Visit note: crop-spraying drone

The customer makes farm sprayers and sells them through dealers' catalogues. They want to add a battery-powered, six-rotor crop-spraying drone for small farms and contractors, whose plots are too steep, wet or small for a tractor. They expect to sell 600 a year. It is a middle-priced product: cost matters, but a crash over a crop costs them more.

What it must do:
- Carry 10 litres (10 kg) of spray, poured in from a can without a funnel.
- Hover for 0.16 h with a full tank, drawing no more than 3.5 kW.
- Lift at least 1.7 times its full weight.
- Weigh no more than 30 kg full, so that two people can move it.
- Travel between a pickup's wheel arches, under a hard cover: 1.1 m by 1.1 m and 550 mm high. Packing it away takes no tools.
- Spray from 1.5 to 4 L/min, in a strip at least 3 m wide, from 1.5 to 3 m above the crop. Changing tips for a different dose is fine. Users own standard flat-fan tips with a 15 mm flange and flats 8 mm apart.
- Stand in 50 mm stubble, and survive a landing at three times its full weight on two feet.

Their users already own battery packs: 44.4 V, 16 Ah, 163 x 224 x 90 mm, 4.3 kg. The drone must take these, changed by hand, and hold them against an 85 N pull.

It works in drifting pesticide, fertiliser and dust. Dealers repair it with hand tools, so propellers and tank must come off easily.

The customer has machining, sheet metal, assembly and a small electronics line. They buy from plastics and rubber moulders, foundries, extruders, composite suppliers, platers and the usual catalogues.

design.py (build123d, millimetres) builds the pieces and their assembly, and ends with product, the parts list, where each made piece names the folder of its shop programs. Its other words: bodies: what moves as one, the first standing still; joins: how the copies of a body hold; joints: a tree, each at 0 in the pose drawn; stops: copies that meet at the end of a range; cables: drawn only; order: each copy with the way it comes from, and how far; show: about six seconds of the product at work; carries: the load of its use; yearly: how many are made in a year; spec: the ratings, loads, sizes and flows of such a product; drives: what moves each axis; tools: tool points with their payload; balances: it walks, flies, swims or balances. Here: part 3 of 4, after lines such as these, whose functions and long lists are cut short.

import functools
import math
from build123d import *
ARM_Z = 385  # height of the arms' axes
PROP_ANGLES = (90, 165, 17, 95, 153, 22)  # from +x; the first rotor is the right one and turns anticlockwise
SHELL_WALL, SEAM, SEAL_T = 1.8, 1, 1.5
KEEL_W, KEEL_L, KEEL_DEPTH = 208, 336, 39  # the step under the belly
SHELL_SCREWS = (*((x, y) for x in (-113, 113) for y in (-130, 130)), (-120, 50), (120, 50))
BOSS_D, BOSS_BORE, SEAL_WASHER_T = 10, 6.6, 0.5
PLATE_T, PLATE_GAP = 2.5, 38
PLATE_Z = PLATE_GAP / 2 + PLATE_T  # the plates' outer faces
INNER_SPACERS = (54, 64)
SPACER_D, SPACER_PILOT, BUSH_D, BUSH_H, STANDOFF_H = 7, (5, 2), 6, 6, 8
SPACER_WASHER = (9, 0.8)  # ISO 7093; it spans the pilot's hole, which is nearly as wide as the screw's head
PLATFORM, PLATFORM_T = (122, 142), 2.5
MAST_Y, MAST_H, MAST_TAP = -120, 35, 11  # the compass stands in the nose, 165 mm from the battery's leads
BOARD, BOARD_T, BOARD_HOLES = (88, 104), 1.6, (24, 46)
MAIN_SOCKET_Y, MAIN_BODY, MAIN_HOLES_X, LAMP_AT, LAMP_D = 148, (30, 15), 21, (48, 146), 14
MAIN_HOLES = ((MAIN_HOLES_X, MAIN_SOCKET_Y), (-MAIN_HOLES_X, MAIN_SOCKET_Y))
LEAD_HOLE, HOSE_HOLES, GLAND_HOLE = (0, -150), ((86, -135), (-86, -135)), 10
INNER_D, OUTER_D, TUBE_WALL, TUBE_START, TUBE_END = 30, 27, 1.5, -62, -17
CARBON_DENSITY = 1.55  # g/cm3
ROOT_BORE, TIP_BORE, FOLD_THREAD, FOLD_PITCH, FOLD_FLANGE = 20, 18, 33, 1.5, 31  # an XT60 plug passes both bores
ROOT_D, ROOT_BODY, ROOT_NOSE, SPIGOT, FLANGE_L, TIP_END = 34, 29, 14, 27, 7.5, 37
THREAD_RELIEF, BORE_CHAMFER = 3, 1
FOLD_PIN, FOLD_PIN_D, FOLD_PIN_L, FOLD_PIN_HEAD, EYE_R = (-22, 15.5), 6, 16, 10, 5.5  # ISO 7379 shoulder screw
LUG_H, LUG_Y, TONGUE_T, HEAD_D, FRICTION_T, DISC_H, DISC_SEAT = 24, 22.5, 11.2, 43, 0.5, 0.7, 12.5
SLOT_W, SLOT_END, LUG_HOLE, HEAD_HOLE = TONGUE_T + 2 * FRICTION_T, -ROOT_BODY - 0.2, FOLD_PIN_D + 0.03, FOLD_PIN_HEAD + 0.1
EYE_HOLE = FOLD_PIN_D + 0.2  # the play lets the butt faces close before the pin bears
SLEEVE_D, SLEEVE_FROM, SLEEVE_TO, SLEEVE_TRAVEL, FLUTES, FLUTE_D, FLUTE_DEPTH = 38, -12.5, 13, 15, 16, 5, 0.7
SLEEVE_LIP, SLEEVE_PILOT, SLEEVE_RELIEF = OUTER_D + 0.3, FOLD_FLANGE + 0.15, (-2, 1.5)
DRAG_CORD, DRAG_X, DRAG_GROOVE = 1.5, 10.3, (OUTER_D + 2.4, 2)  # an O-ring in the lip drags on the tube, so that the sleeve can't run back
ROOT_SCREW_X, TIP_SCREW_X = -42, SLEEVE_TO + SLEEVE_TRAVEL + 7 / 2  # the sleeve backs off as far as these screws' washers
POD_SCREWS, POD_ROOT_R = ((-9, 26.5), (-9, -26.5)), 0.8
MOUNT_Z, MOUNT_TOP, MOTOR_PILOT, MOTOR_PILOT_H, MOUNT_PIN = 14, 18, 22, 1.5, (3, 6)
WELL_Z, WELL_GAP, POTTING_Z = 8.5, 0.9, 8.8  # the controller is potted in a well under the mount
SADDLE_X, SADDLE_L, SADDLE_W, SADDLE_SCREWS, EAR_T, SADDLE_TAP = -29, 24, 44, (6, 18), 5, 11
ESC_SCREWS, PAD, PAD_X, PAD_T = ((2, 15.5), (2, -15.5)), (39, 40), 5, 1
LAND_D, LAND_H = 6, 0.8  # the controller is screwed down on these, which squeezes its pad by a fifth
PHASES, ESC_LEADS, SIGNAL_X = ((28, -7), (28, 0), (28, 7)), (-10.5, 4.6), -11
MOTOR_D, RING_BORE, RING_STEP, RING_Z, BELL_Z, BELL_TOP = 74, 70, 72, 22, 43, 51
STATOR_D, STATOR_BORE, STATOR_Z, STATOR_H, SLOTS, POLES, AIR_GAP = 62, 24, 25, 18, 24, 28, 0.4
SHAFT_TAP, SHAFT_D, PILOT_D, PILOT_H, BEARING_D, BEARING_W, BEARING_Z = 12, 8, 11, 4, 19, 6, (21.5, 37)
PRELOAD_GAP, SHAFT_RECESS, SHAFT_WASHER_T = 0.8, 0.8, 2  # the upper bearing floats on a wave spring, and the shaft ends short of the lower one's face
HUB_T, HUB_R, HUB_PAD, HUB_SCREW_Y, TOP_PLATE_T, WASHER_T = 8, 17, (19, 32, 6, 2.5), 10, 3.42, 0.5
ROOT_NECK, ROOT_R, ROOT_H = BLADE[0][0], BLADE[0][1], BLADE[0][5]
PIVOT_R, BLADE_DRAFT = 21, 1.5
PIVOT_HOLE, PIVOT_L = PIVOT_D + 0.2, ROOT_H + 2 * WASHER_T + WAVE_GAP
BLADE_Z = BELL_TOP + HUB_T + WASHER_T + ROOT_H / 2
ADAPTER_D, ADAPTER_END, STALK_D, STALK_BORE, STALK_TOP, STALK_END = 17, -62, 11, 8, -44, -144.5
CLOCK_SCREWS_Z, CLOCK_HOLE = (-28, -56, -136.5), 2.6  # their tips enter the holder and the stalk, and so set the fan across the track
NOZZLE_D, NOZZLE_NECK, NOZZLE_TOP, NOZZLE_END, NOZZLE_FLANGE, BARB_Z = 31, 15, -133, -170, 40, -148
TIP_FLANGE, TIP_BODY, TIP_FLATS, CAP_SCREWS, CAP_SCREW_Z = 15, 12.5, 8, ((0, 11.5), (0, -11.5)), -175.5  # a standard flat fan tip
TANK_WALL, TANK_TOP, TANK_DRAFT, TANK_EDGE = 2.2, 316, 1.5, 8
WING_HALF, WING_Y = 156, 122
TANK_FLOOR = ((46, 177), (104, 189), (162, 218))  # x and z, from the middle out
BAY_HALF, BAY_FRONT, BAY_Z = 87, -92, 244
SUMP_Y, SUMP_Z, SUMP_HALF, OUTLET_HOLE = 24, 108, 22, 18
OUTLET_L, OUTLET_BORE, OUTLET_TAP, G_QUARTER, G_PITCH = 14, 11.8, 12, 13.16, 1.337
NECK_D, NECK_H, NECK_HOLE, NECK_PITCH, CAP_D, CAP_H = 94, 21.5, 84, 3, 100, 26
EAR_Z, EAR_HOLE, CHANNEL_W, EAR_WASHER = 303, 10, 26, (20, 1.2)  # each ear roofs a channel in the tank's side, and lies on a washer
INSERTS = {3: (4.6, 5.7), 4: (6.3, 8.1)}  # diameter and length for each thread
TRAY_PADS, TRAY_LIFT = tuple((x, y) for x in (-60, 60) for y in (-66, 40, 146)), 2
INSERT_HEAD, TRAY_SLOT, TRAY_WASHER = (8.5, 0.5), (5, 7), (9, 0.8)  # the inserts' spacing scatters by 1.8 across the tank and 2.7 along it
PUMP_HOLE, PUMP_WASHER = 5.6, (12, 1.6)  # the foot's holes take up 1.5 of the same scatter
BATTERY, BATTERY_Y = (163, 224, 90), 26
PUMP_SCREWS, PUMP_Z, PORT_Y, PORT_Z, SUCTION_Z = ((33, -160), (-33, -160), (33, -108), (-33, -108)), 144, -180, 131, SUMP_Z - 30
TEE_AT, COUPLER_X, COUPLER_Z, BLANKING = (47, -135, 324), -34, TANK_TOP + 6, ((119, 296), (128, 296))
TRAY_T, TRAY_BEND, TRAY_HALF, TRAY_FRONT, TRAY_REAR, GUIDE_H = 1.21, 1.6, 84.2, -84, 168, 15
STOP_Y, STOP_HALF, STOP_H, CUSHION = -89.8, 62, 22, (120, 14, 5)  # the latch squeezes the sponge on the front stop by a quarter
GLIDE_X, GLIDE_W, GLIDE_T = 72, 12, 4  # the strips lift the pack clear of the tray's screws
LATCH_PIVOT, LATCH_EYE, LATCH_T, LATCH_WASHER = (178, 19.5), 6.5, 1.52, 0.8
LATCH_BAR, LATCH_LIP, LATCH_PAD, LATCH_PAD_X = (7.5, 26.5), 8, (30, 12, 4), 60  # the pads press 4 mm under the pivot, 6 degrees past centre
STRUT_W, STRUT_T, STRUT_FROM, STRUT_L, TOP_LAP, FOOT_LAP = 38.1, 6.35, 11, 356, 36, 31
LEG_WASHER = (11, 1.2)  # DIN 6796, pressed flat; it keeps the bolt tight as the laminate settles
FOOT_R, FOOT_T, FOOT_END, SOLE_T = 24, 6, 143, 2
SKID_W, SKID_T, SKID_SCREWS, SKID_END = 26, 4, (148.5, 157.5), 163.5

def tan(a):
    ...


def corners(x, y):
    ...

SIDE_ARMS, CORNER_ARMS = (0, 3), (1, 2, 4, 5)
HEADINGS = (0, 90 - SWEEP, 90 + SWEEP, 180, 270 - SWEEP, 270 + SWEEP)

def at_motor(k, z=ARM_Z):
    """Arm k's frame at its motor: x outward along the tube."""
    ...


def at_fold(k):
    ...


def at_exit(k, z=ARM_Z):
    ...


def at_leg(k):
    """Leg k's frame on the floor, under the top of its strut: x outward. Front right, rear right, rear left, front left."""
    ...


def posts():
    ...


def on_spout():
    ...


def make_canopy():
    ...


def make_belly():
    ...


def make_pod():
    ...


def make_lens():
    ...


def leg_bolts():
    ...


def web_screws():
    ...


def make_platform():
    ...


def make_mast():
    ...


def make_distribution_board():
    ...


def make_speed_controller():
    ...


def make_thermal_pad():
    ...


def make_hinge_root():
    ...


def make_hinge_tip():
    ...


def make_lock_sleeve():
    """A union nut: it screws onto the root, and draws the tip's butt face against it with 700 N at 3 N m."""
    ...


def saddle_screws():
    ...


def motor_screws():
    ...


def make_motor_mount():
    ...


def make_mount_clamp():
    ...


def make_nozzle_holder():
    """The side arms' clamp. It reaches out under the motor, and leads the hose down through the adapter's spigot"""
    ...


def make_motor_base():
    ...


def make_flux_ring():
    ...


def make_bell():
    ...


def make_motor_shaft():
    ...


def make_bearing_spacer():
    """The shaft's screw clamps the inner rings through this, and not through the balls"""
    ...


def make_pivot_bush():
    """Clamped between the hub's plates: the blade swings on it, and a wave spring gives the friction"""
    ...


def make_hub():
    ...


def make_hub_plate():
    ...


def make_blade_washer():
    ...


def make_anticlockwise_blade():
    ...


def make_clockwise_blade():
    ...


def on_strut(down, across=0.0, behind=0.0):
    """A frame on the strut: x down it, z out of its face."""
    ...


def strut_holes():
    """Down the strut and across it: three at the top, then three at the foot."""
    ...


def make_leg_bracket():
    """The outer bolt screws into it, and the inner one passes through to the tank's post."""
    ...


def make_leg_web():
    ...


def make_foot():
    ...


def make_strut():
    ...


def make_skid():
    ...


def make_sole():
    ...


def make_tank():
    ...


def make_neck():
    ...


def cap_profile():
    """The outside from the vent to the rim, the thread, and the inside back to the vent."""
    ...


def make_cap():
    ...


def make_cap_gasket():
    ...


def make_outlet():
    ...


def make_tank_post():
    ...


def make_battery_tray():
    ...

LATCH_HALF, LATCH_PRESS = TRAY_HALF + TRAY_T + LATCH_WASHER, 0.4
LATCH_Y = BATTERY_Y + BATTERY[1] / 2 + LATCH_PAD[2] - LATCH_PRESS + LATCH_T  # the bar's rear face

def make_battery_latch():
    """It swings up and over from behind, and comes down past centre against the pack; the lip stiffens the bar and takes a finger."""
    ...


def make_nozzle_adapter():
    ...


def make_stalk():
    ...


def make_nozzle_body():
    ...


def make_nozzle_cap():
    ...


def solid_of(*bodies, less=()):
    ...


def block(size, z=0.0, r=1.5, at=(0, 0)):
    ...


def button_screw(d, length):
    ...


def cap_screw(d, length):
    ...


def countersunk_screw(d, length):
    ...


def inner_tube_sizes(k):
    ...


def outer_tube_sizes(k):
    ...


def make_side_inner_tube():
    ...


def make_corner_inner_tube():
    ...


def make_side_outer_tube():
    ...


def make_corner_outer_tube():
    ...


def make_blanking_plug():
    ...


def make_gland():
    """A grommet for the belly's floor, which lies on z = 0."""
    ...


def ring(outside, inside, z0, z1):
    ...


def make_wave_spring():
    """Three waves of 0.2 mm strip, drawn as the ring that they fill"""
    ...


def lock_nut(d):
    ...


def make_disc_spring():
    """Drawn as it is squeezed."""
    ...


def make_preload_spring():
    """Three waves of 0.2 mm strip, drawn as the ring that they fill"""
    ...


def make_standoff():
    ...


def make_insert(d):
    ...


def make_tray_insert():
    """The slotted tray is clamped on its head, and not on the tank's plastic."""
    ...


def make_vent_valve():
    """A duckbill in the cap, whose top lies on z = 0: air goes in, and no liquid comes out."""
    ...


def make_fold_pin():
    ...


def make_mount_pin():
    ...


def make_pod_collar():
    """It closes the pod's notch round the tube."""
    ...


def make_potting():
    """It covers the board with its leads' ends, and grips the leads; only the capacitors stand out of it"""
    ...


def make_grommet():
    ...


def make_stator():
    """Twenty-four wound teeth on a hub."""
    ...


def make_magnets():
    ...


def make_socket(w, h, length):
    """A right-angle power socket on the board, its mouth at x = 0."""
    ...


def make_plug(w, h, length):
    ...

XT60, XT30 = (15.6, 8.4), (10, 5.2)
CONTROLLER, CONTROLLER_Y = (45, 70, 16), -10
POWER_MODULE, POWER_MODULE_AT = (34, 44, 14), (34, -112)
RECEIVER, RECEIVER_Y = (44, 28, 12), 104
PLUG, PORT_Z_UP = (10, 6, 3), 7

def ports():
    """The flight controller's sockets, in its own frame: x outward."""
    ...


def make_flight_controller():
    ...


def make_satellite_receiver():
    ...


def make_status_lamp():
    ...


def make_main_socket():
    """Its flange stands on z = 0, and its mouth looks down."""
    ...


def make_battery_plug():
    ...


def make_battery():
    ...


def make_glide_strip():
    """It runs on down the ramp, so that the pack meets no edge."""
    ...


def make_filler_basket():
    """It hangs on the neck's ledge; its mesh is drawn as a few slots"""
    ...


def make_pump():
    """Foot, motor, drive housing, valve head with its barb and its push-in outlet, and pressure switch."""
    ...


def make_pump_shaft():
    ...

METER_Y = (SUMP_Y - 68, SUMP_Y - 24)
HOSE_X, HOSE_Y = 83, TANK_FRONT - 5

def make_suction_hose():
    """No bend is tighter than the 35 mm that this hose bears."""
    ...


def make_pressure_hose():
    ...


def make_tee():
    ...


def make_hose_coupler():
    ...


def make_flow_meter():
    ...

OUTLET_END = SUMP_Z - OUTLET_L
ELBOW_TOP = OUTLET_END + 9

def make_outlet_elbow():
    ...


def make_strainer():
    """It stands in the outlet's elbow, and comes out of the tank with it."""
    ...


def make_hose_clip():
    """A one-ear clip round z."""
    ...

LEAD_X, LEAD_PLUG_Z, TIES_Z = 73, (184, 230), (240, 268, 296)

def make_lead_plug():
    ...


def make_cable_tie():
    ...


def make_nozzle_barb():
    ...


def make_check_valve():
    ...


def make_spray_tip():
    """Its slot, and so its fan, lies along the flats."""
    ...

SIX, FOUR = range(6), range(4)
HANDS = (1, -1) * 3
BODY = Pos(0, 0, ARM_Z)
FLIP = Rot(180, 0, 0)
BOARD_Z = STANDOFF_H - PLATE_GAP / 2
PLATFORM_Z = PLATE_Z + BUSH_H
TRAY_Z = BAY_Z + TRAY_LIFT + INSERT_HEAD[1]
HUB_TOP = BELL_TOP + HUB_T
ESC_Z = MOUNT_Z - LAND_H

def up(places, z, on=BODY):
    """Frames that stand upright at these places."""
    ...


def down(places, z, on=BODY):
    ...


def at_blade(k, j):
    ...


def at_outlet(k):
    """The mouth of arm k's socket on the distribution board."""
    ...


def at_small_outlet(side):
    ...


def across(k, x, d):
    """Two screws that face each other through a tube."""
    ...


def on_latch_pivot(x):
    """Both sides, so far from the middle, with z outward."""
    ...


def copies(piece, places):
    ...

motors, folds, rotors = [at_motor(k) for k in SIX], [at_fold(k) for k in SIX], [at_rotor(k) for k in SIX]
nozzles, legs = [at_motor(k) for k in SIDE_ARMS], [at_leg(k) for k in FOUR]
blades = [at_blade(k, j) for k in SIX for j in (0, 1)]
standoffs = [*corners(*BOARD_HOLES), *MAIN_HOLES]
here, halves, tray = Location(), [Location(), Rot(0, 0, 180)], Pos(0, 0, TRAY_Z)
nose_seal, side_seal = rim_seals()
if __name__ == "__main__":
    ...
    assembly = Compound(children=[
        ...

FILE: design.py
        *copies(button_screw(3, 10), down(corners(*INNER_SPACERS), -PLATE_Z - SPACER_WASHER[1])),  # Spacer screw
        *copies(ring(BUSH_D, 3.2, 0, BUSH_H), up(corners(*INNER_SPACERS), PLATE_Z)),  # Bush
        *copies(make_standoff(), up(standoffs, -PLATE_GAP / 2)),  # Standoff
        BODY * Pos(0, 0, BOARD_Z) * make_distribution_board(),  # Distribution board-1
        *copies(button_screw(3, 6), up(corners(*BOARD_HOLES), BOARD_Z + BOARD_T)),  # Board screw
        *copies(lock_nut(3), down(standoffs, -PLATE_Z)),  # Lock nut
        *copies(make_socket(*XT60, 16), [at_outlet(k) for k in SIX]),  # Arm socket
        *copies(make_plug(*XT60, 14), [at_outlet(k) for k in SIX]),  # Arm plug
        *copies(make_socket(*XT30, 13), [at_small_outlet(s) for s in (-1, 1)]),  # Small socket
        *copies(make_plug(*XT30, 9), [at_small_outlet(s) for s in (-1, 1)]),  # Small plug
        BODY * Pos(0, MAIN_SOCKET_Y, BOARD_Z) * make_main_socket(),  # Main socket-1
        *copies(button_screw(3, 8), up(MAIN_HOLES, BOARD_Z + 3)),  # Main socket screw
        BODY * Pos(*LAMP_AT, -PLATE_GAP / 2) * make_status_lamp(),  # Status lamp-1
        BODY * Pos(*POWER_MODULE_AT, -PLATE_GAP / 2) * solid_of(block(POWER_MODULE, r=3)),  # Power module-1
        BODY * Pos(0, RECEIVER_Y, PLATE_Z) * solid_of(block(RECEIVER, r=3)),  # Radio receiver-1
        BODY * Pos(0, 0, PLATFORM_Z) * make_platform(),  # Platform-1
        *copies(button_screw(3, 20), up(corners(*INNER_SPACERS), PLATFORM_Z + PLATFORM_T)),  # Platform screw
        BODY * Pos(0, CONTROLLER_Y, PLATFORM_Z + PLATFORM_T) * make_flight_controller(),  # Flight controller-1
        *copies(solid_of(block(PLUG, -PLUG[2] / 2, 0)), [BODY * Pos(0, CONTROLLER_Y, PLATFORM_Z + PLATFORM_T) * port for port in ports()]),  # Signal plug

        BODY * Pos(0, MAST_Y, PLATE_Z) * make_mast(),  # Mast-1
        BODY * Pos(0, MAST_Y, PLATE_GAP / 2) * FLIP * button_screw(3, 8),  # Mast screw-1
        BODY * Pos(0, MAST_Y, PLATE_Z + MAST_H) * make_satellite_receiver(),  # Satellite receiver-1
        BODY * make_canopy(),  # Canopy-1
        BODY * make_belly(),  # Belly-1
        *copies(make_gland(), up([LEAD_HOLE, *HOSE_HOLES], -KEEL_DEPTH)),  # Belly grommet
        *copies(ring(6, 3.1, 0, SEAL_WASHER_T), up(SHELL_SCREWS, PLATE_Z + SHELL_WALL)),  # Sealing washer
        *copies(cap_screw(3, 12), up(SHELL_SCREWS, PLATE_Z + SHELL_WALL + SEAL_WASHER_T)),  # Canopy screw
        *copies(cap_screw(3, 12), down(SHELL_SCREWS, -PLATE_Z - SHELL_WALL)),  # Belly screw
        *copies(nose_seal, [BODY * turn for turn in halves]),  # End seal
        *copies(side_seal, [BODY * turn * flip for turn in halves for flip in (here, FLIP)]),  # Side seal
        *copies(make_grommet(), [at_exit(k) for k in SIX]),  # Grommet
        *copies(make_side_inner_tube(), [folds[k] for k in SIDE_ARMS]),  # Side inner tube
        *copies(make_corner_inner_tube(), [folds[k] for k in CORNER_ARMS]),  # Corner inner tube
        *copies(make_hinge_root(), folds),  # Hinge root
        *copies(button_screw(3, 5), [p for k in SIX for p in across(k, ROOT_SCREW_X, INNER_D)]),  # Root screw
        *copies(make_fold_pin(), [p * Pos(*FOLD_PIN, SLOT_W / 2) for p in folds]),  # Fold pin
        *copies(ring(9.8, EYE_HOLE, 0, FRICTION_T), [p * Pos(*FOLD_PIN, z) for p in folds for z in (-SLOT_W / 2, TONGUE_T / 2)]),  # Friction washer
        *copies(make_disc_spring(), [p * Pos(*FOLD_PIN, -LUG_H / 2) * FLIP for p in folds]),  # Disc spring
        *copies(lock_nut(5), [p * Pos(*FOLD_PIN, -LUG_H / 2 - DISC_H) * FLIP for p in folds]),  # Fold nut
        *copies(make_hinge_tip(), folds),  # Hinge tip
        *copies(make_lock_sleeve(), folds),  # Lock sleeve
        *copies(Solid.make_torus((OUTER_D + DRAG_CORD) / 2 - 0.15, DRAG_CORD / 2), [p * Location((DRAG_X, 0, 0), (0, 90, 0)) for p in folds]),  # Drag ring
        *copies(make_side_outer_tube(), [folds[k] for k in SIDE_ARMS]),  # Side outer tube
        *copies(make_corner_outer_tube(), [folds[k] for k in CORNER_ARMS]),  # Corner outer tube
        *copies(ring(7, 3.2, 0, 0.5), [p for k in SIX for p in across(k, TIP_SCREW_X, OUTER_D)]),  # Tip washer
        *copies(button_screw(3, 5), [p for k in SIX for p in across(k, TIP_SCREW_X, OUTER_D + 1)]),  # Tip screw
        *copies(make_pod_collar(), motors),  # Pod collar
        *copies(make_motor_mount(), motors),  # Motor mount
        *copies(make_mount_pin(), [p * Pos(SADDLE_X, 0, MOUNT_TOP - MOUNT_PIN[1] - 0.2) for p in motors]),  # Mount pin
        *copies(make_mount_clamp(), [motors[k] * Pos(SADDLE_X, 0, 0) for k in CORNER_ARMS]),  # Mount clamp
        *copies(make_nozzle_holder(), nozzles),  # Nozzle holder
        *copies(cap_screw(3, 12), [q for p in motors for q in down(saddle_screws(), -EAR_T, p)]),  # Clamp screw
        *copies(ring(5.1, 2.6, MOUNT_Z, MOUNT_TOP), [q for p in motors for q in up(PHASES, 0, p)]),  # Phase grommet
        *copies(make_thermal_pad(), [p * Pos(0, 0, ESC_Z - (PAD_T - LAND_H) / 2) for p in motors]),  # Thermal pad
        *copies(make_speed_controller(), [p * Pos(0, 0, ESC_Z) * FLIP for p in motors]),  # Speed controller
        *copies(cap_screw(2.5, 6), [q for p in motors for q in down(ESC_SCREWS, ESC_Z - BOARD_T, p)]),  # Controller screw
        *copies(make_potting(), motors),  # Potting
        *copies(make_pod(), motors),  # Pod
        *copies(make_lens(), motors),  # Lens
        *copies(button_screw(3, 10), [q for p in motors for q in down(POD_SCREWS, WELL_Z - 2.5, p)]),  # Pod screw
        *copies(make_motor_base(), motors),  # Motor base
        *copies(countersunk_screw(4, 10), [q for p in motors for q in down(motor_screws(), MOUNT_Z, p)]),  # Motor screw
        *copies(make_stator(), motors),  # Stator
        *copies(ring(BEARING_D, 11.6, 0, BEARING_W), [p * Pos(0, 0, z) for p in motors for z in BEARING_Z]),  # Bearing outer ring
        *copies(ring(11.5, SHAFT_D, 0, BEARING_W), [p * Pos(0, 0, z) for p in rotors for z in BEARING_Z]),  # Bearing inner ring
        *copies(make_bearing_spacer(), [p * Pos(0, 0, BEARING_Z[0] + BEARING_W) for p in rotors]),  # Bearing spacer
        *copies(make_preload_spring(), [p * Pos(0, 0, BEARING_Z[1]) for p in motors]),  # Preload spring
        *copies(make_bell(), rotors),  # Bell
        *copies(make_flux_ring(), rotors),  # Flux ring
        *copies(make_magnets(), rotors),  # Magnets
        *copies(make_motor_shaft(), rotors),  # Motor shaft
        *copies(ring(10, 5.3, 0, SHAFT_WASHER_T), [p * Pos(0, 0, BEARING_Z[0] - SHAFT_WASHER_T) for p in rotors]),  # Shaft washer
        *copies(button_screw(5, 10), [p * Pos(0, 0, BEARING_Z[0] - SHAFT_WASHER_T) * FLIP for p in rotors]),  # Shaft screw
        *copies(make_hub(), [p * Pos(0, 0, BELL_TOP) for p in rotors]),  # Hub
        *copies(button_screw(4, 16), [p * Pos(0, s * HUB_SCREW_Y, HUB_TOP + HUB_PAD[3]) for p in rotors for s in (1, -1)]),  # Hub screw
        *copies(make_pivot_bush(), [p * Pos(0, 0, HUB_TOP - BLADE_Z) for p in blades]),  # Pivot bush
        *copies(make_wave_spring(), [p * Pos(0, 0, ROOT_H / 2 + WASHER_T) for p in blades]),  # Wave spring
        *copies(make_blade_washer(), [p * Pos(0, 0, z) for p in blades for z in (-ROOT_H / 2 - WASHER_T, ROOT_H / 2)]),  # Blade washer
        *copies(make_anticlockwise_blade(), [at_blade(k, j) for k in (0, 2, 4) for j in (0, 1)]),  # Anticlockwise blade
        *copies(make_clockwise_blade(), [at_blade(k, j) for k in (1, 3, 5) for j in (0, 1)]),  # Clockwise blade
        *copies(make_hub_plate(), [p * Pos(0, 0, HUB_TOP + PIVOT_L) for p in rotors]),  # Hub plate
        *copies(button_screw(5, 20), [p * Pos(0, 0, HUB_TOP + PIVOT_L + TOP_PLATE_T - BLADE_Z) for p in blades]),  # Pivot screw
        *copies(make_leg_bracket(), legs),  # Leg bracket
        *copies(make_leg_web(), [p * Pos(0, 0, ARM_Z - PLATE_GAP / 2) for p in legs]),  # Leg web
        *copies(button_screw(3, 10), up(web_screws(), PLATE_Z)),  # Web screw
        *copies(ring(LEG_WASHER[0], 5.3, 0, LEG_WASHER[1]), up(leg_bolts(), PLATE_Z)),  # Leg spring washer
        *copies(button_screw(5, 60), up(leg_bolts(), PLATE_Z + LEG_WASHER[1])),  # Leg bolt
        *copies(make_strut(), [p * on_strut(STRUT_FROM) for p in legs]),  # Strut
        *copies(countersunk_screw(4, 12), [p * on_strut(STRUT_FROM + x, y) for p in legs for x, y in strut_holes()]),  # Strut screw
        *copies(make_foot(), legs),  # Foot
        *copies(make_sole(), [p * Pos(FOOT_END + 12, 0, 0) for p in legs]),  # Sole
        *copies(make_skid(), [turn * Pos(0, 0, SOLE_T + FOOT_T) for turn in halves]),  # Skid
        *copies(button_screw(4, 10), [p * Pos(x, 0, SOLE_T + FOOT_T + SKID_T) for p in legs for x in SKID_SCREWS]),  # Skid screw
        here * make_tank(),  # Tank-1
        *copies(make_tank_post(), up(posts(), 0, here)),  # Tank post
        *copies(ring(EAR_WASHER[0], 5.3, 0, EAR_WASHER[1]), down(posts(), EAR_Z, here)),  # Tank washer
        *copies(button_screw(5, 12), down(posts(), EAR_Z - EAR_WASHER[1], here)),  # Tank screw
        *copies(make_blanking_plug(), [Location((x, (z - BAY_Z) * tan(TANK_DRAFT) - WING_Y - 0.1, z), (90, 0, 0)) for x, z in BLANKING]),  # Blanking plug
        on_spout() * make_neck(),  # Neck-1
        on_spout() * make_filler_basket(),  # Filler basket-1
        on_spout() * Pos(0, 0, NECK_H - 0.3) * make_cap_gasket(),  # Cap gasket-1
        on_spout() * make_cap(),  # Cap-1
        on_spout() * Pos(0, 0, cap_profile()[0][0][1]) * make_vent_valve(),  # Vent valve-1
        *copies(make_tray_insert(), up(TRAY_PADS, BAY_Z + TRAY_LIFT, here)),  # Tray insert
        tray * make_battery_tray(),  # Battery tray-1
        *copies(ring(TRAY_WASHER[0], 3.2, 0, TRAY_WASHER[1]), up(TRAY_PADS, TRAY_T, tray)),  # Tray washer
        *copies(button_screw(3, 6), up(TRAY_PADS, TRAY_T + TRAY_WASHER[1], tray)),  # Tray screw
        *copies(make_glide_strip(), up([(GLIDE_X, 0), (-GLIDE_X, 0)], 0, tray)),  # Glide strip
        tray * Location((0, STOP_Y, STOP_H - 1 - CUSHION[1] / 2), (-90, 0, 0)) * solid_of(block(CUSHION, r=0)),  # Cushion-1
        tray * Pos(0, BATTERY_Y, TRAY_T + GLIDE_T) * make_battery(),  # Battery-1
        tray * make_battery_latch(),  # Battery latch-1
        *copies(solid_of(block(LATCH_PAD)), [tray * Location((s * LATCH_PAD_X, LATCH_Y - LATCH_T, LATCH_PIVOT[1] - 4), (90, 0, 0)) for s in (1, -1)]),  # Latch pad
        *copies(button_screw(4, 10), [p * FLIP for p in on_latch_pivot(TRAY_HALF)]),  # Latch screw
        *copies(ring(9, 4.3, 0, LATCH_WASHER), [*on_latch_pivot(TRAY_HALF + TRAY_T), *on_latch_pivot(LATCH_HALF + LATCH_T)]),  # Latch washer
        *copies(lock_nut(4), on_latch_pivot(LATCH_HALF + LATCH_T + LATCH_WASHER)),  # Latch nut
        BODY * Pos(0, MAIN_SOCKET_Y, BOARD_Z) * make_battery_plug(),  # Battery plug-1
        Pos(0, SUMP_Y, SUMP_Z) * make_outlet(),  # Outlet-1
        Pos(0, SUMP_Y, ELBOW_TOP) * make_strainer(),  # Strainer-1
        Pos(0, SUMP_Y, 0) * make_outlet_elbow(),  # Outlet elbow-1
        here * make_flow_meter(),  # Flow meter-1
        *copies(make_insert(4), down(PUMP_SCREWS, TANK_FLOOR[0][1], here)),  # Pump insert
        here * make_pump(),  # Pump-1
        here * make_pump_shaft(),  # Pump shaft-1
        *copies(ring(PUMP_WASHER[0], 4.3, 0, PUMP_WASHER[1]), down(PUMP_SCREWS, TANK_FLOOR[0][1] - 5, here)),  # Pump washer
        *copies(cap_screw(4, 12), down(PUMP_SCREWS, TANK_FLOOR[0][1] - 5 - PUMP_WASHER[1], here)),  # Pump screw
        here * make_suction_hose(),  # Suction hose-1
        *copies(make_hose_clip(), [Location((-34, PORT_Y, PORT_Z), (0, 90, 0)), Location((0, METER_Y[0] - 6, SUCTION_Z), (90, 0, 0))]),  # Hose clip
        here * make_pressure_hose(),  # Pressure hose-1
        Pos(*TEE_AT) * make_tee(),  # Tee-1
        Pos(COUPLER_X, TEE_AT[1], COUPLER_Z) * make_hose_coupler(),  # Hose coupler-1
        here * make_lead_plug(),  # Lead plug-1
        *copies(make_cable_tie(), [Pos(HOSE_X, HOSE_Y - 0.4, z) for z in TIES_Z]),  # Cable tie
        *copies(make_nozzle_adapter(), nozzles),  # Nozzle adapter
        *copies(make_stalk(), nozzles),  # Stalk
        *copies(cap_screw(2.5, 4), [p * Location((wide / 2, 0, z), (0, 90, 0)) for p in nozzles for wide, z in zip((ADAPTER_D, ADAPTER_D, NOZZLE_NECK), CLOCK_SCREWS_Z)]),  # Stalk screw
        *copies(make_nozzle_body(), nozzles),  # Nozzle body
        *copies(make_nozzle_barb(), nozzles),  # Nozzle barb
        *copies(ring(15, 10.4, 0, 1.2), [p * Pos(0, 0, NOZZLE_END - 1) for p in nozzles]),  # Nozzle gasket
        *copies(make_check_valve(), nozzles),  # Check valve
        *copies(make_spray_tip(), nozzles),  # Spray tip
        *copies(make_nozzle_cap(), nozzles),  # Nozzle cap
        *copies(cap_screw(3, 12), [q for p in nozzles for q in down(CAP_SCREWS, CAP_SCREW_Z, p)]),  # Nozzle screw
    ])


# ---------------------------------------------------------------- the product
def some(piece, k, each=1):
    """The names of the k-th set of a piece's copies."""
    return [f"{piece}-{k * each + i + 1}" for i in range(each)]


def one(piece, k=0):
    return f"{piece}-{k + 1}"


def inner_tube(k):
    return one("Side inner tube", SIDE_ARMS.index(k)) if k in SIDE_ARMS else one("Corner inner tube", CORNER_ARMS.index(k))


def outer_tube(k):
    return inner_tube(k).replace("inner", "outer")


def clamp(k):
    return one("Nozzle holder", SIDE_ARMS.index(k)) if k in SIDE_ARMS else one("Mount clamp", CORNER_ARMS.index(k))


def blade(k, j):
    return one("Clockwise blade" if k % 2 else "Anticlockwise blade", k // 2 * 2 + j)


def point(place, x=0.0, y=0.0, z=0.0):
    return [round(v, 3) for v in (place * Pos(x, y, z)).position]


def way(place, x=0.0, y=0.0, z=0.0):
    return [round(v, 5) for v in ((place * Pos(x, y, z)).position - place.position).normalized()]


def made(name, material, finish, **more):
    return {name: {"folder": name.lower().replace(" ", "_"), "material": material, "finish": finish, **more}}


def bought(name, what, finish=None, grams=None, **more):
    return {name: {"bought": what, **({"finish": finish} if finish else {}), **({"grams": grams} if grams else {}), **more}}


def carbon_tube(name, sizes):
    """Stock tube, ground outside. A glass veil on both skins, and epoxy on the cut edges, keep the carbon off the aluminium."""
    d, start, end, *_ = sizes
    what = f"roll-wrapped carbon fibre tube {d} x {d - 2 * TUBE_WALL:g}, 70 GPa or more lengthwise, cut to {end - start:g} and drilled"
    grams = math.pi * (d - TUBE_WALL) * TUBE_WALL * (end - start) * CARBON_DENSITY / 1000
    return bought(name, what, CARBON, round(grams, 1), material="carbon fibre")


def insert(name, d, pitch, head=(0, 0)):
    (outside, length), (wide, high) = INSERTS[d], head
    what = f"knurled brass insert M{d}, {outside} x {length}" + (f", with a head {wide} x {high}" if high else "")
    return bought(name, what, "brass", material="brass C360", threads=[thread(False, d, pitch, (0, 0, high), (0, 0, -length))])


def screws(what, *names):
    """Every screw that goes into metal is fitted with threadlocker."""
    return {name: {"bought": what, "finish": "stainless steel", "material": "stainless steel 304"} for name in names}


def thread(male, d, pitch, a, b):
    return {"male": male, "d": d, "pitch": pitch, "from": list(a), "to": list(b)}


ALU, STRONG, SHEET = "aluminium 6061-T6", "aluminium 7075-T6", "aluminium 5052-H32"
LAMINATE, BLACK, CARBON = "phenolic laminate", "black anodised aluminium", "#222226 plastic"
FRAME_LAMINATE = "G10 laminate"
PUMP = "diaphragm pump with brushless motor 44 V 60 W and its controller, 5 L/min, 3.5 bar, IP67"
MOTOR = "frameless outrunner motor 6218, 24 slots and 28 poles, 160 rpm/V, 44 V 1000 W, 40 A peak"
pieces = {
    **made("Canopy", "ASA", "#f0460f plastic"), **made("Belly", "ASA", "#f0460f plastic"),
    **made("Lower plate", FRAME_LAMINATE, CARBON), **made("Upper plate", FRAME_LAMINATE, CARBON), **made("Platform", LAMINATE, CARBON),
    **made("Socket base", ALU, BLACK), **made("Socket cap", ALU, BLACK), **made("Spacer", ALU, "red anodised aluminium"), **made("Mast", ALU, BLACK),
    **made("Distribution board", "FR4", "green plastic"), **made("Speed controller", "FR4", "green plastic"), **made("Thermal pad", "silicone", "#8fa3b8 plastic"),
    **carbon_tube("Side inner tube", inner_tube_sizes(0)), **carbon_tube("Corner inner tube", inner_tube_sizes(1)),
    **carbon_tube("Side outer tube", outer_tube_sizes(0)), **carbon_tube("Corner outer tube", outer_tube_sizes(1)),
    **made("Hinge root", ALU, BLACK, threads=[thread(True, FOLD_THREAD, FOLD_PITCH, (-1, 0, 0), (THREAD_RELIEF - ROOT_NOSE, 0, 0))]), **made("Hinge tip", STRONG, BLACK),
    **made("Lock sleeve", ALU, BLACK, threads=[thread(False, FOLD_THREAD, FOLD_PITCH, (SLEEVE_FROM, 0, 0), (SLEEVE_RELIEF[0], 0, 0))]),
    **made("Motor mount", ALU, BLACK), **made("Mount clamp", ALU, BLACK), **made("Nozzle holder", ALU, BLACK), **made("Pod", "ASA", "#c4161c plastic"), **made("Lens", "PC", "clear"),
    **made("Motor base", ALU, BLACK), **made("Bell", ALU, BLACK), **made("Flux ring", "mild steel S235", "zinc steel"), **made("Motor shaft", "stainless steel 303", "stainless steel"),
    **made("Bearing spacer", "stainless steel 303", "stainless steel"), **made("Pivot bush", "stainless steel 303", "stainless steel"),
    **made("Hub", ALU, "aluminium"), **made("Hub plate", ALU, "aluminium"), **made("Blade washer", "PET", "black plastic"),
    **made("Anticlockwise blade", "PA6-GF30", "#3c3b40 plastic"), **made("Clockwise blade", "PA6-GF30", "#3c3b40 plastic"),
    **made("Leg bracket", ALU, "aluminium"), **made("Leg web", ALU, BLACK), **made("Strut", STRONG, "aluminium"), **made("Foot", ALU, "aluminium"), **made("Sole", "rubber EPDM", "black rubber"), **made("Skid", LAMINATE, CARBON),
    **made("Tank", "HDPE", "#e9eef0 plastic"), **made("Tank post", ALU, "grey anodised aluminium"), **made("Battery tray", SHEET, BLACK), **made("Battery latch", SHEET, BLACK),
    **made("Neck", "HDPE", "#e9eef0 plastic", threads=[thread(True, NECK_D, NECK_PITCH, (0, 0, NECK_H - 2), (0, 0, 2))]),
    **made("Cap", "PP", "#f1eff4 plastic", threads=[thread(False, NECK_D, NECK_PITCH, (0, 0, 2), (0, 0, NECK_H - 2))]), **made("Cap gasket", "rubber EPDM", "black rubber"),
    **made("Outlet", "HDPE", "#e9eef0 plastic", threads=[thread(False, G_QUARTER, G_PITCH, (0, 0, -OUTLET_L), (0, 0, OUTLET_TAP - OUTLET_L))]),
    **made("Nozzle adapter", ALU, "aluminium"), **made("Stalk", LAMINATE, CARBON), **made("Nozzle body", ALU, "aluminium"), **made("Nozzle cap", ALU, "aluminium"),
    **screws("ISO4762 M3x30", "Socket bolt"), **screws("ISO10511 M3", "Lock nut"), **screws("ISO7380 M3x8", "Locating screw", "Mast screw", "Main socket screw"),
    **screws("ISO7380 M3x10", "Socket screw", "Spacer screw", "Web screw", "Pod screw"), **screws("ISO7380 M3x6", "Board screw", "Tray screw"), **screws("ISO7380 M3x20", "Platform screw"),
    **screws("ISO7380 M3x5", "Root screw", "Tip screw"), **screws("ISO7089 M3", "Tip washer"),
    **screws("ISO4762 M3x12", "Clamp screw", "Nozzle screw", "Canopy screw", "Belly screw"), **screws("ISO4762 M2.5x6", "Controller screw"), **screws("ISO7380 M4x10", "Latch screw", "Skid screw"),
    **screws("thick washer 5.3 x 10 x 2", "Shaft washer"), **screws("ISO7380 M5x10", "Shaft screw"), **screws("ISO7380 M4x16", "Hub screw"), **screws("ISO7380 M5x20", "Pivot screw"),
    **screws("ISO10642 M4x10", "Motor screw"), **screws("ISO10642 M4x12", "Strut screw"), **screws("ISO7380 M5x60", "Leg bolt"), **screws("ISO7380 M5x12", "Tank screw"),
    **screws("ISO4762 M4x12", "Pump screw"), **screws("ISO4762 M2.5x4", "Stalk screw"), **screws("ISO10511 M4", "Latch nut"), **screws("ISO7040 M5", "Fold nut"),
    **screws("ISO2338 3x6", "Mount pin"), **screws("large washer 5.3 x 20 x 1.2", "Tank washer"), **screws("large washer 3.2 x 9 x 0.8", "Tray washer", "Spacer washer"), **screws("thick washer 4.3 x 12 x 1.6", "Pump washer"),
    **insert("Tray insert", 3, 0.5, INSERT_HEAD), **insert("Pump insert", 4, 0.7),
    **bought("Fold pin", "shoulder screw ISO 7379 6 x 16, M5", "stainless steel", material="stainless steel 304", threads=[thread(True, 5, 0.8, (0, 0, -FOLD_PIN_L), (0, 0, -FOLD_PIN_L - 9.5))]),
    **bought("Disc spring", "disc spring 12 x 5.2 x 0.6, 0.95 free, 690 N as fitted", "stainless steel", material="stainless spring steel 301"),
    **bought("Leg spring washer", "conical spring washer DIN 6796, 5.3 x 11 x 1.2, 1.55 free", "stainless steel", material="stainless spring steel 301"),
    **bought("Friction washer", "fibre friction washer 6.2 x 9.8 x 0.5", "#5a2a20 plastic", material=LAMINATE),
    **bought("Latch washer", "NYLON M4", "white plastic", material="PA6"),
    **bought("Preload spring", "bearing preload wave spring 16 x 18.6 x 0.2, 1.8 free, 25 N/mm", "stainless steel", 0.12, material="stainless spring steel 301", flexible=True),
    **bought("Wave spring", "wave spring 8.4 x 16 x 0.2, 1.0 free, 130 N/mm", "stainless steel", 0.25, material="stainless spring steel 301", flexible=True),
    **bought("Drag ring", "ORING 27x1.5", "black rubber", material="rubber EPDM"),
    **bought("Pod collar", "rubber collar 26.4 x 33.4 x 6, EPDM", "black rubber", 2, material="rubber EPDM"),
    **bought("Potting", "clear two-part silicone potting compound", "clear", material="silicone"),
    **bought("Standoff", "hexagon standoff M3 x 8, male and female", "nickel", material="brass C360",
             threads=[thread(True, 3, 0.5, (0, 0, 0), (0, 0, -8)), thread(False, 3, 0.5, (0, 0, STANDOFF_H), (0, 0, STANDOFF_H - 6.5))]),
    **bought("Sealing washer", "nylon sealing washer 3.1 x 6 x 0.5", "white plastic", material="PA6"),
    **bought("Vent valve", "duckbill valve for a 4 mm hole, silicone", "#f1eff4 rubber", 0.2, material="silicone"),
    **bought("Hose clip", "one-ear hose clip 10.8 to 13.3 mm", "stainless steel", material="stainless steel 304"),
    **bought("Bearing outer ring", "BEARING 698"), **bought("Bearing inner ring", "BEARING 698"),
    **bought("Grommet", "open grommet, bore 30, hole 35, EPDM", "black rubber", 6, material="rubber EPDM"),
    **bought("Belly grommet", "open grommet, bore 6, hole 10, EPDM", "black rubber", 0.5, material="rubber EPDM"),
    **bought("Phase grommet", "silicone sleeve grommet 5 x 2.6 x 4", "black rubber", 0.1, material="silicone"),
    **bought("Blanking plug", "push-in blanking plug for a 3 mm hole, EPDM", "black rubber", 0.1, material="rubber EPDM"),
    **bought("Cushion", "self-adhesive EPDM sponge strip 14 x 5, cut to length", "black rubber", 1.3, material="foam"),
    **bought("Latch pad", "self-adhesive rubber pad 30 x 12 x 4", "black rubber", material="rubber EPDM"),
    **bought("Glide strip", "self-adhesive nylon glide strip 12 x 4, cut to length", "white plastic", material="PA6"),
    **bought("Filler basket", "filler strainer basket for an 85 mm neck, 30 mesh", "#e9eef0 plastic", material="PP"),
    **bought("Bush", "nylon spacer 6 x 3.2 x 6", "white plastic", 0.2, material="PA6"),
    **bought("Stator", MOTOR, "copper", 215),
    **bought("Magnets", MOTOR, "nickel", 62),
    **bought("Arm socket", "XT60PW-F board socket, 60 A", "yellow plastic", 5), **bought("Arm plug", "XT60H-M plug, 60 A", "yellow plastic", 5),
    **bought("Small socket", "XT30PW-F board socket, 15 A", "yellow plastic", 2), **bought("Small plug", "XT30U-M plug, 15 A", "yellow plastic", 2),
    **bought("Main socket", "AS150U panel socket, 150 A, 280 A for seconds", "black plastic", 26), **bought("Battery plug", "AS150U anti-spark plug, 150 A, 280 A for seconds", "black plastic", 24),
    **bought("Signal plug", "keyed signal plug, 4 poles", "white plastic", 0.3),
    **bought("Lead plug", "sealed in-line connector, 6 poles, 5 A", "black plastic", 9),
    **bought("Flight controller", "agricultural flight controller 5 V 3 W, with gyroscopes, accelerometers and barometer", "#44474c paint", 85),
    **bought("Satellite receiver", "GNSS receiver with compass, 5 V", "black plastic", 40), **bought("Radio receiver", "2.4 GHz control and telemetry receiver, 5 V", "black plastic", 18),
    **bought("Power module", "power module 12S to 5 V 3 A, with voltage sensing", "#44474c paint", 40), **bought("Status lamp", "status lamp module 5 V", "white plastic", 10),
    **bought("Battery", "lithium polymer battery 12S 44.4 V 16 Ah 15C, with 200 A fuse, protection board and thermistor", "#3b3f45 plastic", 4300),
    **bought("End seal", "self-adhesive EPDM sponge strip 1.5 thick, cut to length", "#8c2a12 rubber", 0.3, material="foam"),
    **bought("Side seal", "self-adhesive EPDM sponge strip 1.5 thick, cut to length", "#8c2a12 rubber", 0.2, material="foam"),
    **bought("Pump", PUMP, "black plastic", 335), **bought("Pump shaft", PUMP, "steel", 60),
    **bought("Flow meter", "turbine flow meter 5 V, 0.3 to 6 L/min, 12 mm stem and hose barb", "black plastic", 35),
    **bought("Outlet elbow", "swivel push-in elbow G1/4 to 12 mm, with its sealing ring", "black plastic", 24, threads=[thread(True, G_QUARTER, G_PITCH, (0, 0, ELBOW_TOP), (0, 0, OUTLET_END))]),
    **bought("Strainer", "suction strainer, 50 mesh", "stainless steel", 4, material="stainless steel 304"),
    **bought("Suction hose", "polyurethane hose 12 x 8", "#c4d6d0 plastic", 18, material="TPU", flexible=True, tube=12),
    **bought("Pressure hose", "polyurethane hose 8 x 5.5", "#3a1214 plastic", 10, material="TPU", flexible=True, tube=8),
    **bought("Tee", "push-in tee 8 to 2 x 6 mm", "black plastic", 9), **bought("Hose coupler", "push-in coupler 6 mm", "black plastic", 4),
    **bought("Cable tie", "cable tie 3.6 mm", "black plastic", 0.3, material="PA6", flexible=True),
    **bought("Nozzle barb", "hose barb M5 for 6 x 4 hose, with its sealing ring", "stainless steel", material="stainless steel 316", threads=[thread(True, 5, 0.8, (0, 0, BARB_Z), (0, 0, BARB_Z - 4))]),
    **bought("Nozzle gasket", "spray tip gasket 15 mm, EPDM", "black rubber", 0.2, material="rubber EPDM"),
    **bought("Check valve", "tip strainer with check valve, 0.7 bar", "blue plastic", 3), **bought("Spray tip", "flat fan spray tip 110-06", "#77797c plastic", 2),
}

NOZZLE_PIECES = {"Nozzle adapter": 1, "Stalk": 1, "Stalk screw": 3, "Nozzle body": 1, "Nozzle barb": 1, "Nozzle gasket": 1, "Check valve": 1, "Spray tip": 1, "Nozzle cap": 1, "Nozzle screw": 2}
ARM_PIECES = {"Hinge tip": 1, "Friction washer": 2, "Tip washer": 2, "Tip screw": 2, "Pod collar": 1, "Motor mount": 1, "Mount pin": 1, "Clamp screw": 4, "Phase grommet": 3, "Thermal pad": 1,
              "Speed controller": 1, "Controller screw": 2, "Potting": 1, "Pod": 1, "Lens": 1, "Pod screw": 2, "Motor base": 1, "Motor screw": 4, "Stator": 1, "Bearing outer ring": 2, "Preload spring": 1}
ROTOR_PIECES = {"Bell": 1, "Flux ring": 1, "Magnets": 1, "Motor shaft": 1, "Bearing inner ring": 2, "Bearing spacer": 1, "Shaft washer": 1, "Shaft screw": 1, "Hub": 1, "Hub screw": 2,
                "Pivot bush": 2, "Blade washer": 4, "Wave spring": 2, "Hub plate": 1, "Pivot screw": 2}
UP, DOWN, FRONT, REAR = [0, 0, 1], [0, 0, -1], [0, -1, 0], [0, 1, 0]
LOCK_TURN = 360 * SLEEVE_TRAVEL / FOLD_PITCH
FOLDS = (108.3, 137.4, 168.3) * 2  # each pod comes to rest on the next arm's hinge, on the end of the belly, or on its side
LATCH_OPEN = 279  # it hangs against the tank's rear, under the pack's way
PAD_CORNER = (PIVOT_R - HUB_PAD[0] / 2 + HUB_PAD[2], HUB_PAD[1] / 2 - HUB_PAD[2])
BLADE_FOLD = round(180 - math.degrees(math.atan2(PAD_CORNER[1], PAD_CORNER[0]) + math.asin((HUB_PAD[2] + ROOT_R + 0.1) / math.hypot(*PAD_CORNER))), 1)
TORQUE_PER_AMP, PEAK_THRUST, TOP_RPM = 60 / (2 * math.pi * 160), 85, 5600


def stowed(k):
    """Rotor k turned, and its blades folded back along the arm."""
    return {f"rotor {k + 1}": (HANDS[k] * (HEADINGS[k] + 90 - PROP_ANGLES[k])) % 360, f"blade {k + 1}a": 85, f"blade {k + 1}b": -85}


bodies = {"frame": ["Lower plate-1"], "cap": ["Cap-1", "Cap gasket-1", "Vent valve-1"], "pump shaft": ["Pump shaft-1"], "latch": ["Battery latch-1", *some("Latch pad", 0, 2)]}
joints, stops, drives, joins = [], [], [], []

for k in SIX:
    n, fold, motor = k + 1, at_fold(k), at_motor(k)
    bodies[f"arm {n}"] = [outer_tube(k), clamp(k), *[c for piece, each in ARM_PIECES.items() for c in some(piece, k, each)], *[c for piece, each in NOZZLE_PIECES.items() if k in SIDE_ARMS for c in some(piece, k // 3, each)]]
    bodies[f"sleeve {n}"] = [one("Lock sleeve", k), one("Drag ring", k)]
    bodies[f"rotor {n}"] = [c for piece, each in ROTOR_PIECES.items() for c in some(piece, k, each)]
    joints += [{"name": f"fold {n}", "type": "hinge", "on": "frame", "moves": f"arm {n}", "at": point(fold, *FOLD_PIN), "axis": UP, "range": [0, FOLDS[k]],
                "after": {f"lock {n}": LOCK_TURN, **stowed(k)}, "holds_by": [one("Friction washer", 2 * k), one("Hinge root", k)]},
               {"name": f"lock {n}", "type": "screw", "on": f"arm {n}", "moves": f"sleeve {n}", "at": point(fold), "axis": way(fold, 1), "pitch": FOLD_PITCH, "range": [0, LOCK_TURN], "comes_out": True,
                "holds_by": [one("Drag ring", k), outer_tube(k)]},
               {"name": f"rotor {n}", "type": "hinge", "on": f"arm {n}", "moves": f"rotor {n}", "at": point(motor, z=STATOR_Z + STATOR_H / 2), "axis": [0, 0, HANDS[k]]}]
    stops += [{"joint": f"fold {n}", "at": 0, "between": [one("Hinge tip", k), one("Hinge root", k)]},
              {"joint": f"fold {n}", "at": FOLDS[k], "between": [one("Pod", k), one("Hinge root", k + 1) if k in SIDE_ARMS else "Belly-1"]}]
    drives.append({"joint": f"rotor {n}", "by": [one("Stator", k), one("Magnets", k)], "rated": round(22 * TORQUE_PER_AMP, 2), "peak": round(40 * TORQUE_PER_AMP, 2), "speed": TOP_RPM * 6})
    for j, letter in enumerate("ab"):
        name = f"blade {n}{letter}"
        bodies[name] = [blade(k, j)]
        joints.append({"name": name, "type": "hinge", "on": f"rotor {n}", "moves": name, "at": point(at_blade(k, j)), "axis": UP, "range": [-BLADE_FOLD, BLADE_FOLD],
                       "holds_by": [one("Blade washer", 4 * k + 2 * j + 1), blade(k, j)]})
        stops += [{"joint": name, "at": s * BLADE_FOLD, "between": [blade(k, j), one("Hub", k)]} for s in (1, -1)]
    joins += [[one("Hinge root", k), inner_tube(k), "glue"], [one("Hinge tip", k), outer_tube(k), "glue"], [one("Friction washer", 2 * k), one("Hinge tip", k), "glue"],
              [one("Bearing outer ring", 2 * k), one("Motor base", k), "press"], [one("Mount pin", k), one("Motor mount", k), "press"],
              [one("Pod collar", k), outer_tube(k), "press"], [one("Potting", k), one("Motor mount", k), "glue"],
              [one("Socket base", k), inner_tube(k), "clamp"], [one("Socket cap", k), inner_tube(k), "clamp"],
              [one("Grommet", k), inner_tube(k), "press"], [clamp(k), outer_tube(k), "clamp"], [one("Motor mount", k), outer_tube(k), "clamp"],
              *[[c, one("Motor mount", k), "press"] for c in some("Phase grommet", k, 3)], [one("Lens", k), one("Pod", k), "glue"], [one("Stator", k), one("Motor base", k), "glue"], [one("Magnets", k), one("Flux ring", k), "glue"],
              [one("Flux ring", k), one("Bell", k), "press"], [one("Motor shaft", k), one("Bell", k), "press"],
              [one("Arm socket", k), "Distribution board-1", "solder"], [one("Arm plug", k), one("Arm socket", k), "press"]]
joints += [{"name": "pump", "type": "hinge", "on": "frame", "moves": "pump shaft", "at": [0, -120, PUMP_Z], "axis": REAR},
           {"name": "battery latch", "type": "hinge", "on": "frame", "moves": "latch", "at": [0, LATCH_PIVOT[0], TRAY_Z + LATCH_PIVOT[1]], "axis": [-1, 0, 0], "range": [0, LATCH_OPEN],
            "holds_by": ["Latch pad-1", "Battery-1"]},
           {"name": "filler cap", "type": "screw", "on": "frame", "moves": "cap", "at": point(on_spout()), "axis": way(on_spout(), z=1), "pitch": NECK_PITCH, "range": [0, 360 * 21 / NECK_PITCH], "comes_out": True}]
stops += [{"joint": "battery latch", "at": 0, "between": ["Battery latch-1", "Battery tray-1"]}, {"joint": "battery latch", "at": LATCH_OPEN, "between": ["Battery latch-1", "Tank-1"]}]
drives.append({"joint": "pump", "by": ["Pump-1", "Pump shaft-1"], "rated": 0.13, "peak": 0.2, "speed": 3500 * 6})
for k in (0, 1):
    joins += [[one("Small socket", k), "Distribution board-1", "solder"], [one("Small plug", k), one("Small socket", k), "press"], [one("End seal", k), "Belly-1", "glue"],
              [one("Nozzle adapter", k), one("Nozzle holder", k), "glue"], [one("Stalk", k), one("Nozzle adapter", k), "glue"], [one("Stalk", k), one("Nozzle body", k), "glue"],
              [one("Glide strip", k), "Battery tray-1", "glue"], [one("Latch pad", k), "Battery latch-1", "glue"], ["Battery-1", one("Glide strip", k), "rests"],
              [one("Blanking plug", k), "Tank-1", "press"], [one("Hose clip", k), "Suction hose-1", "crimp"]]
for k in FOUR:
    joins += [[one("Side seal", k), "Belly-1", "glue"], [one("Sole", k), one("Foot", k), "glue"], [one("Pump insert", k), "Tank-1", "press"]]
joins += [[c, "Flight controller-1", "press"] for c in some("Signal plug", 0, len(ports()))]
joins += [*[[c, "Belly-1", "press"] for c in some("Belly grommet", 0, 3)], *[[c, "Tank-1", "press"] for c in some("Tray insert", 0, 6)], *[[c, "Pressure hose-1", "tie"] for c in some("Cable tie", 0, 3)],
          ["Flight controller-1", "Platform-1", "glue"], ["Satellite receiver-1", "Mast-1", "glue"], ["Radio receiver-1", "Upper plate-1", "glue"],
          ["Power module-1", "Lower plate-1", "glue"], ["Status lamp-1", "Lower plate-1", "glue"], ["Battery plug-1", "Main socket-1", "press"],
          ["Cushion-1", "Battery tray-1", "glue"], ["Filler basket-1", "Neck-1", "rests"],
          ["Neck-1", "Tank-1", "weld"], ["Outlet-1", "Tank-1", "weld"], ["Cap gasket-1", "Cap-1", "press"], ["Vent valve-1", "Cap-1", "press"], ["Strainer-1", "Outlet elbow-1", "press"],
          ["Flow meter-1", "Outlet elbow-1", "press"], ["Suction hose-1", "Flow meter-1", "press"], ["Suction hose-1", "Pump-1", "press"],
          ["Pressure hose-1", "Pump-1", "press"], ["Pressure hose-1", "Tee-1", "press"]]


def put(names, come=None, travel=30, **more):
    return {"put": [names] if isinstance(names, str) else list(names), **({"from": come, "travel": travel} if come else {}), **more}


def every(piece, count):
    return some(piece, 0, count)


def motor_steps(k):
    n, rings = k + 1, [[one("Bearing outer ring", 2 * k + j), one("Bearing inner ring", 2 * k + j)] for j in (0, 1)]
    return [{"group": f"rotor {n}", "steps": [put(one("Bell", k)), put(one("Motor shaft", k), UP, 40), put(one("Flux ring", k), DOWN, 30), put(one("Magnets", k), DOWN, 30)]},
            {"group": f"mount {n}", "steps": [put(one("Motor mount", k)), put(one("Mount pin", k), UP, 10)]},
            {"group": f"motor {n}", "steps": [
                put(one("Motor base", k)), put(rings[0], DOWN, 15), put(one("Bearing spacer", k), UP, 25), put(one("Preload spring", k), UP, 15), put(rings[1], UP, 15),
                put(one("Stator", k), UP, 30), put(f"@rotor {n}", UP, 40), put(one("Shaft washer", k), DOWN, 10), put(one("Shaft screw", k), DOWN, 15),
                put(f"@mount {n}", DOWN, 15), put(some("Motor screw", k, 4), DOWN, 25), put(some("Phase grommet", k, 3), DOWN, 15), put(one("Thermal pad", k), DOWN, 20),
                put(one("Speed controller", k), DOWN, 20), put(some("Controller screw", k, 2), DOWN, 20), put(one("Potting", k), in_place="poured")]}]


def nozzle_steps(k):
    i, out = k // 3, way(at_fold(k), 1)
    return [{"group": f"nozzle {i + 1}", "steps": [
        put(one("Nozzle body", i)), put(one("Nozzle barb", i), UP, 25), *[put(one(piece, i), DOWN) for piece in ("Nozzle gasket", "Check valve", "Spray tip", "Nozzle cap")], put(some("Nozzle screw", i, 2), DOWN, 20)]},
        put(one("Nozzle adapter", i), DOWN, 20), put(one("Stalk", i), DOWN, 25), put(f"@nozzle {i + 1}", DOWN, 20), put(some("Stalk screw", i, 3), out, 10)]


def arm_steps(k):
    """Each arm is built and wired on the bench, and goes into its socket whole."""
    n, fold = k + 1, at_fold(k)
    out, sides = way(fold, 1), list(enumerate((way(fold, y=1), way(fold, y=-1))))
    return [*motor_steps(k), {"group": f"tip {n}", "steps": [put(one("Hinge tip", k)), put(one("Friction washer", 2 * k), DOWN, 10)]},
            {"group": f"sleeve {n}", "steps": [put(one("Lock sleeve", k)), put(one("Drag ring", k), out, 10)]},
            {"group": f"pod {n}", "steps": [put(one("Pod", k)), put(one("Lens", k), DOWN, 20)]},
            {"group": f"arm {n}", "steps": [
                put(inner_tube(k)), put(one("Grommet", k), way(fold, -1), 80), put(one("Hinge root", k), out, 40), *[put(one("Root screw", 2 * k + j), side, 10) for j, side in sides],
                put(f"@tip {n}", out, 35), put(one("Friction washer", 2 * k + 1), UP, 15), put(one("Fold pin", k), UP, 35), put(one("Disc spring", k), DOWN, 15), put(one("Fold nut", k), DOWN, 15),
                put(f"@sleeve {n}", out, 60), put(outer_tube(k), out, 40), *[put(one(piece, 2 * k + j), side, 10) for j, side in sides for piece in ("Tip washer", "Tip screw")],
                put(one("Pod collar", k), out, 45), put(f"@motor {n}", UP, 30), put(clamp(k), DOWN, 30), put(some("Clamp screw", k, 4), DOWN, 30),
                put(f"@pod {n}", DOWN, 55), put(some("Pod screw", k, 2), DOWN, 45), *(nozzle_steps(k) if k in SIDE_ARMS else [])]},
            put(f"@arm {n}", UP, 40)]


def propeller_steps(k):
    washers = some("Blade washer", k, 4)
    return [{"group": f"propeller {k + 1}", "steps": [
        put(one("Hub", k)), put(some("Pivot bush", k, 2), UP), put(washers[::2], UP), put([blade(k, j) for j in (0, 1)], UP), put(washers[1::2], UP), put(some("Wave spring", k, 2), UP),
        put(one("Hub plate", k), UP), put(some("Pivot screw", k, 2), UP)]}, put(f"@propeller {k + 1}", UP), put(some("Hub screw", k, 2), UP)]


def leg_steps(k):
    out, back, along = [way(at_leg(k) * on_strut(0), *v) for v in (UP, DOWN, (1, 0, 0))]
    return [{"group": f"leg {k + 1}", "steps": [put(one("Strut", k)), put([one("Leg bracket", k), one("Foot", k)], back, 15), put(some("Strut screw", k, 6), out, 15), put(one("Sole", k), DOWN, 10)]},
            put(f"@leg {k + 1}", along, 50), *[put([one(piece, k), one(piece, 4 + k)], UP, 65) for piece in ("Leg spring washer", "Leg bolt")], put(one("Tank post", k), DOWN, 20)]


def latch_steps():
    sides = [(j, [s, 0, 0], [-s, 0, 0]) for j, s in enumerate((1, -1))]
    return [*[put(one("Latch washer", j), out, 10) for j, out, _ in sides],
            {"group": "latch", "steps": [put("Battery latch-1"), put(every("Latch pad", 2), FRONT, 10)]}, put("@latch", UP, 30),
            *[step for j, out, inward in sides for step in (put(one("Latch screw", j), inward, 15), put(one("Latch washer", 2 + j), out, 10), put(one("Latch nut", j), out, 10))]]


order = [
    put("Lower plate-1"), put(every("Standoff", 6), UP), put(every("Lock nut", 6), DOWN),
    {"group": "board", "steps": [put("Distribution board-1"), put([*every("Arm socket", 6), *every("Small socket", 2)], UP, 15)]},
    put("@board", UP), put(every("Board screw", 4), UP),
    put("Main socket-1", UP), put(every("Main socket screw", 2), UP), put("Status lamp-1", UP), put("Power module-1", UP),
    put(every("Socket base", 6), UP), put(every("Socket screw", 24), DOWN), *[step for k in SIX for step in arm_steps(k)], put(every("Socket cap", 6), UP), put(every("Socket bolt", 12), UP, 40),
    *[put(one("Arm plug", k), way(at_outlet(k), 1), 10) for k in SIX], put(every("Small plug", 2), FRONT, 10),
    put(every("Spacer", 10), UP, 45), put(every("Spacer washer", 4), DOWN), put(every("Spacer screw", 4), DOWN),
    {"group": "deck", "steps": [put("Upper plate-1"), put(every("Leg web", 4), DOWN, 15), put(every("Web screw", 4), UP, 15), put("Mast-1", UP), put("Mast screw-1", DOWN), put("Satellite receiver-1", UP)]},
    put("@deck", UP, 50), put(some("Socket screw", 1, 24), UP), put(every("Locating screw", 6), UP),
    {"group": "belly", "steps": [put("Belly-1"), put(every("Belly grommet", 3), DOWN, 10)]}, put("@belly", DOWN, 70), put(every("Belly screw", 6), DOWN),
    *[step for k in FOUR for step in leg_steps(k)],
    *[put(one("Skid", k), path=[[0, 0, 2], [-80 * s, 0, 0]]) for k, s in enumerate((1, -1))], put(every("Skid screw", 8), UP, 15),
    {"group": "tray", "steps": [put("Battery tray-1"), put(every("Glide strip", 2), UP), put("Cushion-1", REAR, 10)]},
    {"group": "elbow", "steps": [put("Outlet elbow-1"), put("Strainer-1", UP)]},
    {"group": "tank", "steps": [
        put("Tank-1"), put(every("Tray insert", 6), UP, 15), put(every("Pump insert", 4), DOWN, 15), put(every("Blanking plug", 2), FRONT, 10),
        put("Neck-1", way(on_spout(), z=1)), put("Outlet-1", DOWN), put("@elbow", DOWN, 50), put("Flow meter-1", FRONT, 20),
        put(["Pump-1", "Pump shaft-1"], DOWN), put(every("Pump washer", 4), DOWN), put(every("Pump screw", 4), DOWN),
        put("Suction hose-1", in_place="threaded"), put(every("Hose clip", 2), in_place="threaded"), put("Tee-1", UP), put("Hose coupler-1", UP), put("Pressure hose-1", in_place="threaded"), put("Lead plug-1", FRONT), put(every("Cable tie", 3), in_place="tied"),
        put("@tray", UP, 80), put(every("Tray washer", 6), UP), put(every("Tray screw", 6), UP)]},
    put("@tank", DOWN, 330), put(every("Tank washer", 4), DOWN, 130), put(every("Tank screw", 4), DOWN, 130),
    {"group": "platform", "steps": [put("Platform-1"), put("Flight controller-1", UP)]},
    put(every("Bush", 4), UP), put("@platform", UP), put(every("Platform screw", 4), UP), put("Radio receiver-1", UP),
    *[put(one("Signal plug", k), way(port, 1), 8) for k, port in enumerate(ports())],
    put([*every("End seal", 2), *every("Side seal", 4)], UP, 60), put("Canopy-1", UP, 100), put(every("Sealing washer", 6), UP, 60), put(every("Canopy screw", 6), UP, 60),
    *[step for k in SIX for step in propeller_steps(k)],
    {"group": "cap", "steps": [put("Cap-1"), put("Cap gasket-1", way(on_spout(), z=-1)), put("Vent valve-1", way(on_spout(), z=1))]},
    put("Filler basket-1", way(on_spout(), z=1), 70), put("@cap", way(on_spout(), z=1), 25),
    put("Battery-1", REAR, 350), *latch_steps(), put("Battery plug-1", DOWN, 15),
]

# 44.4 V rail: 12S battery, with its own 200 A fuse; 75 A in hover and 220 A for seconds; AS150U plug (pulling it is the isolator), 8 AWG leads, distribution board.
#   Motors 1 to 6: 50 A fuse, XT60 outlet, two 12 AWG leads through the arm, potted speed controller in the pod, three phase leads to the stator.
#     Each controller holds its 40 A peak by a shunt, cuts back when its thermistor is hot, and has 720 uF for 18 A of ripple (10 A in hover).
#   Pump: 5 A fuse, XT30 outlet, red and black lead with its in-line plug, the pump's own controller (2 A).
#   Power module: 2 A fuse, XT30 outlet.
# 5 V rail: power module, 3 A; flight controller, and through it satellite receiver, radio receiver, status lamp and flow meter.
# 12 V and 3.3 V rails: made on each speed controller for its gate driver, processor and lamp, 0.1 A.
# Signals: one lead from the flight controller to each speed controller; one of four cores, through the in-line plug, for the pump and the flow meter.
# No brakes, encoders or stop button: the controllers commutate from back voltage, and the radio disarms the motors.
RED, DARK, GREY = "#b0181c rubber", "black rubber", "#8a8d92 rubber"
WORLD = Location()
PORT_H = PLATFORM_Z + PLATFORM_T + PORT_Z_UP  # the flight controller's row of sockets


def via(body, place, at, heading):
    return [body, point(place, *at), way(place, *heading)]


def inside(*steps, place=BODY):
    return [via("frame", place, at, heading) for at, heading in zip(steps[::2], steps[1::2])]
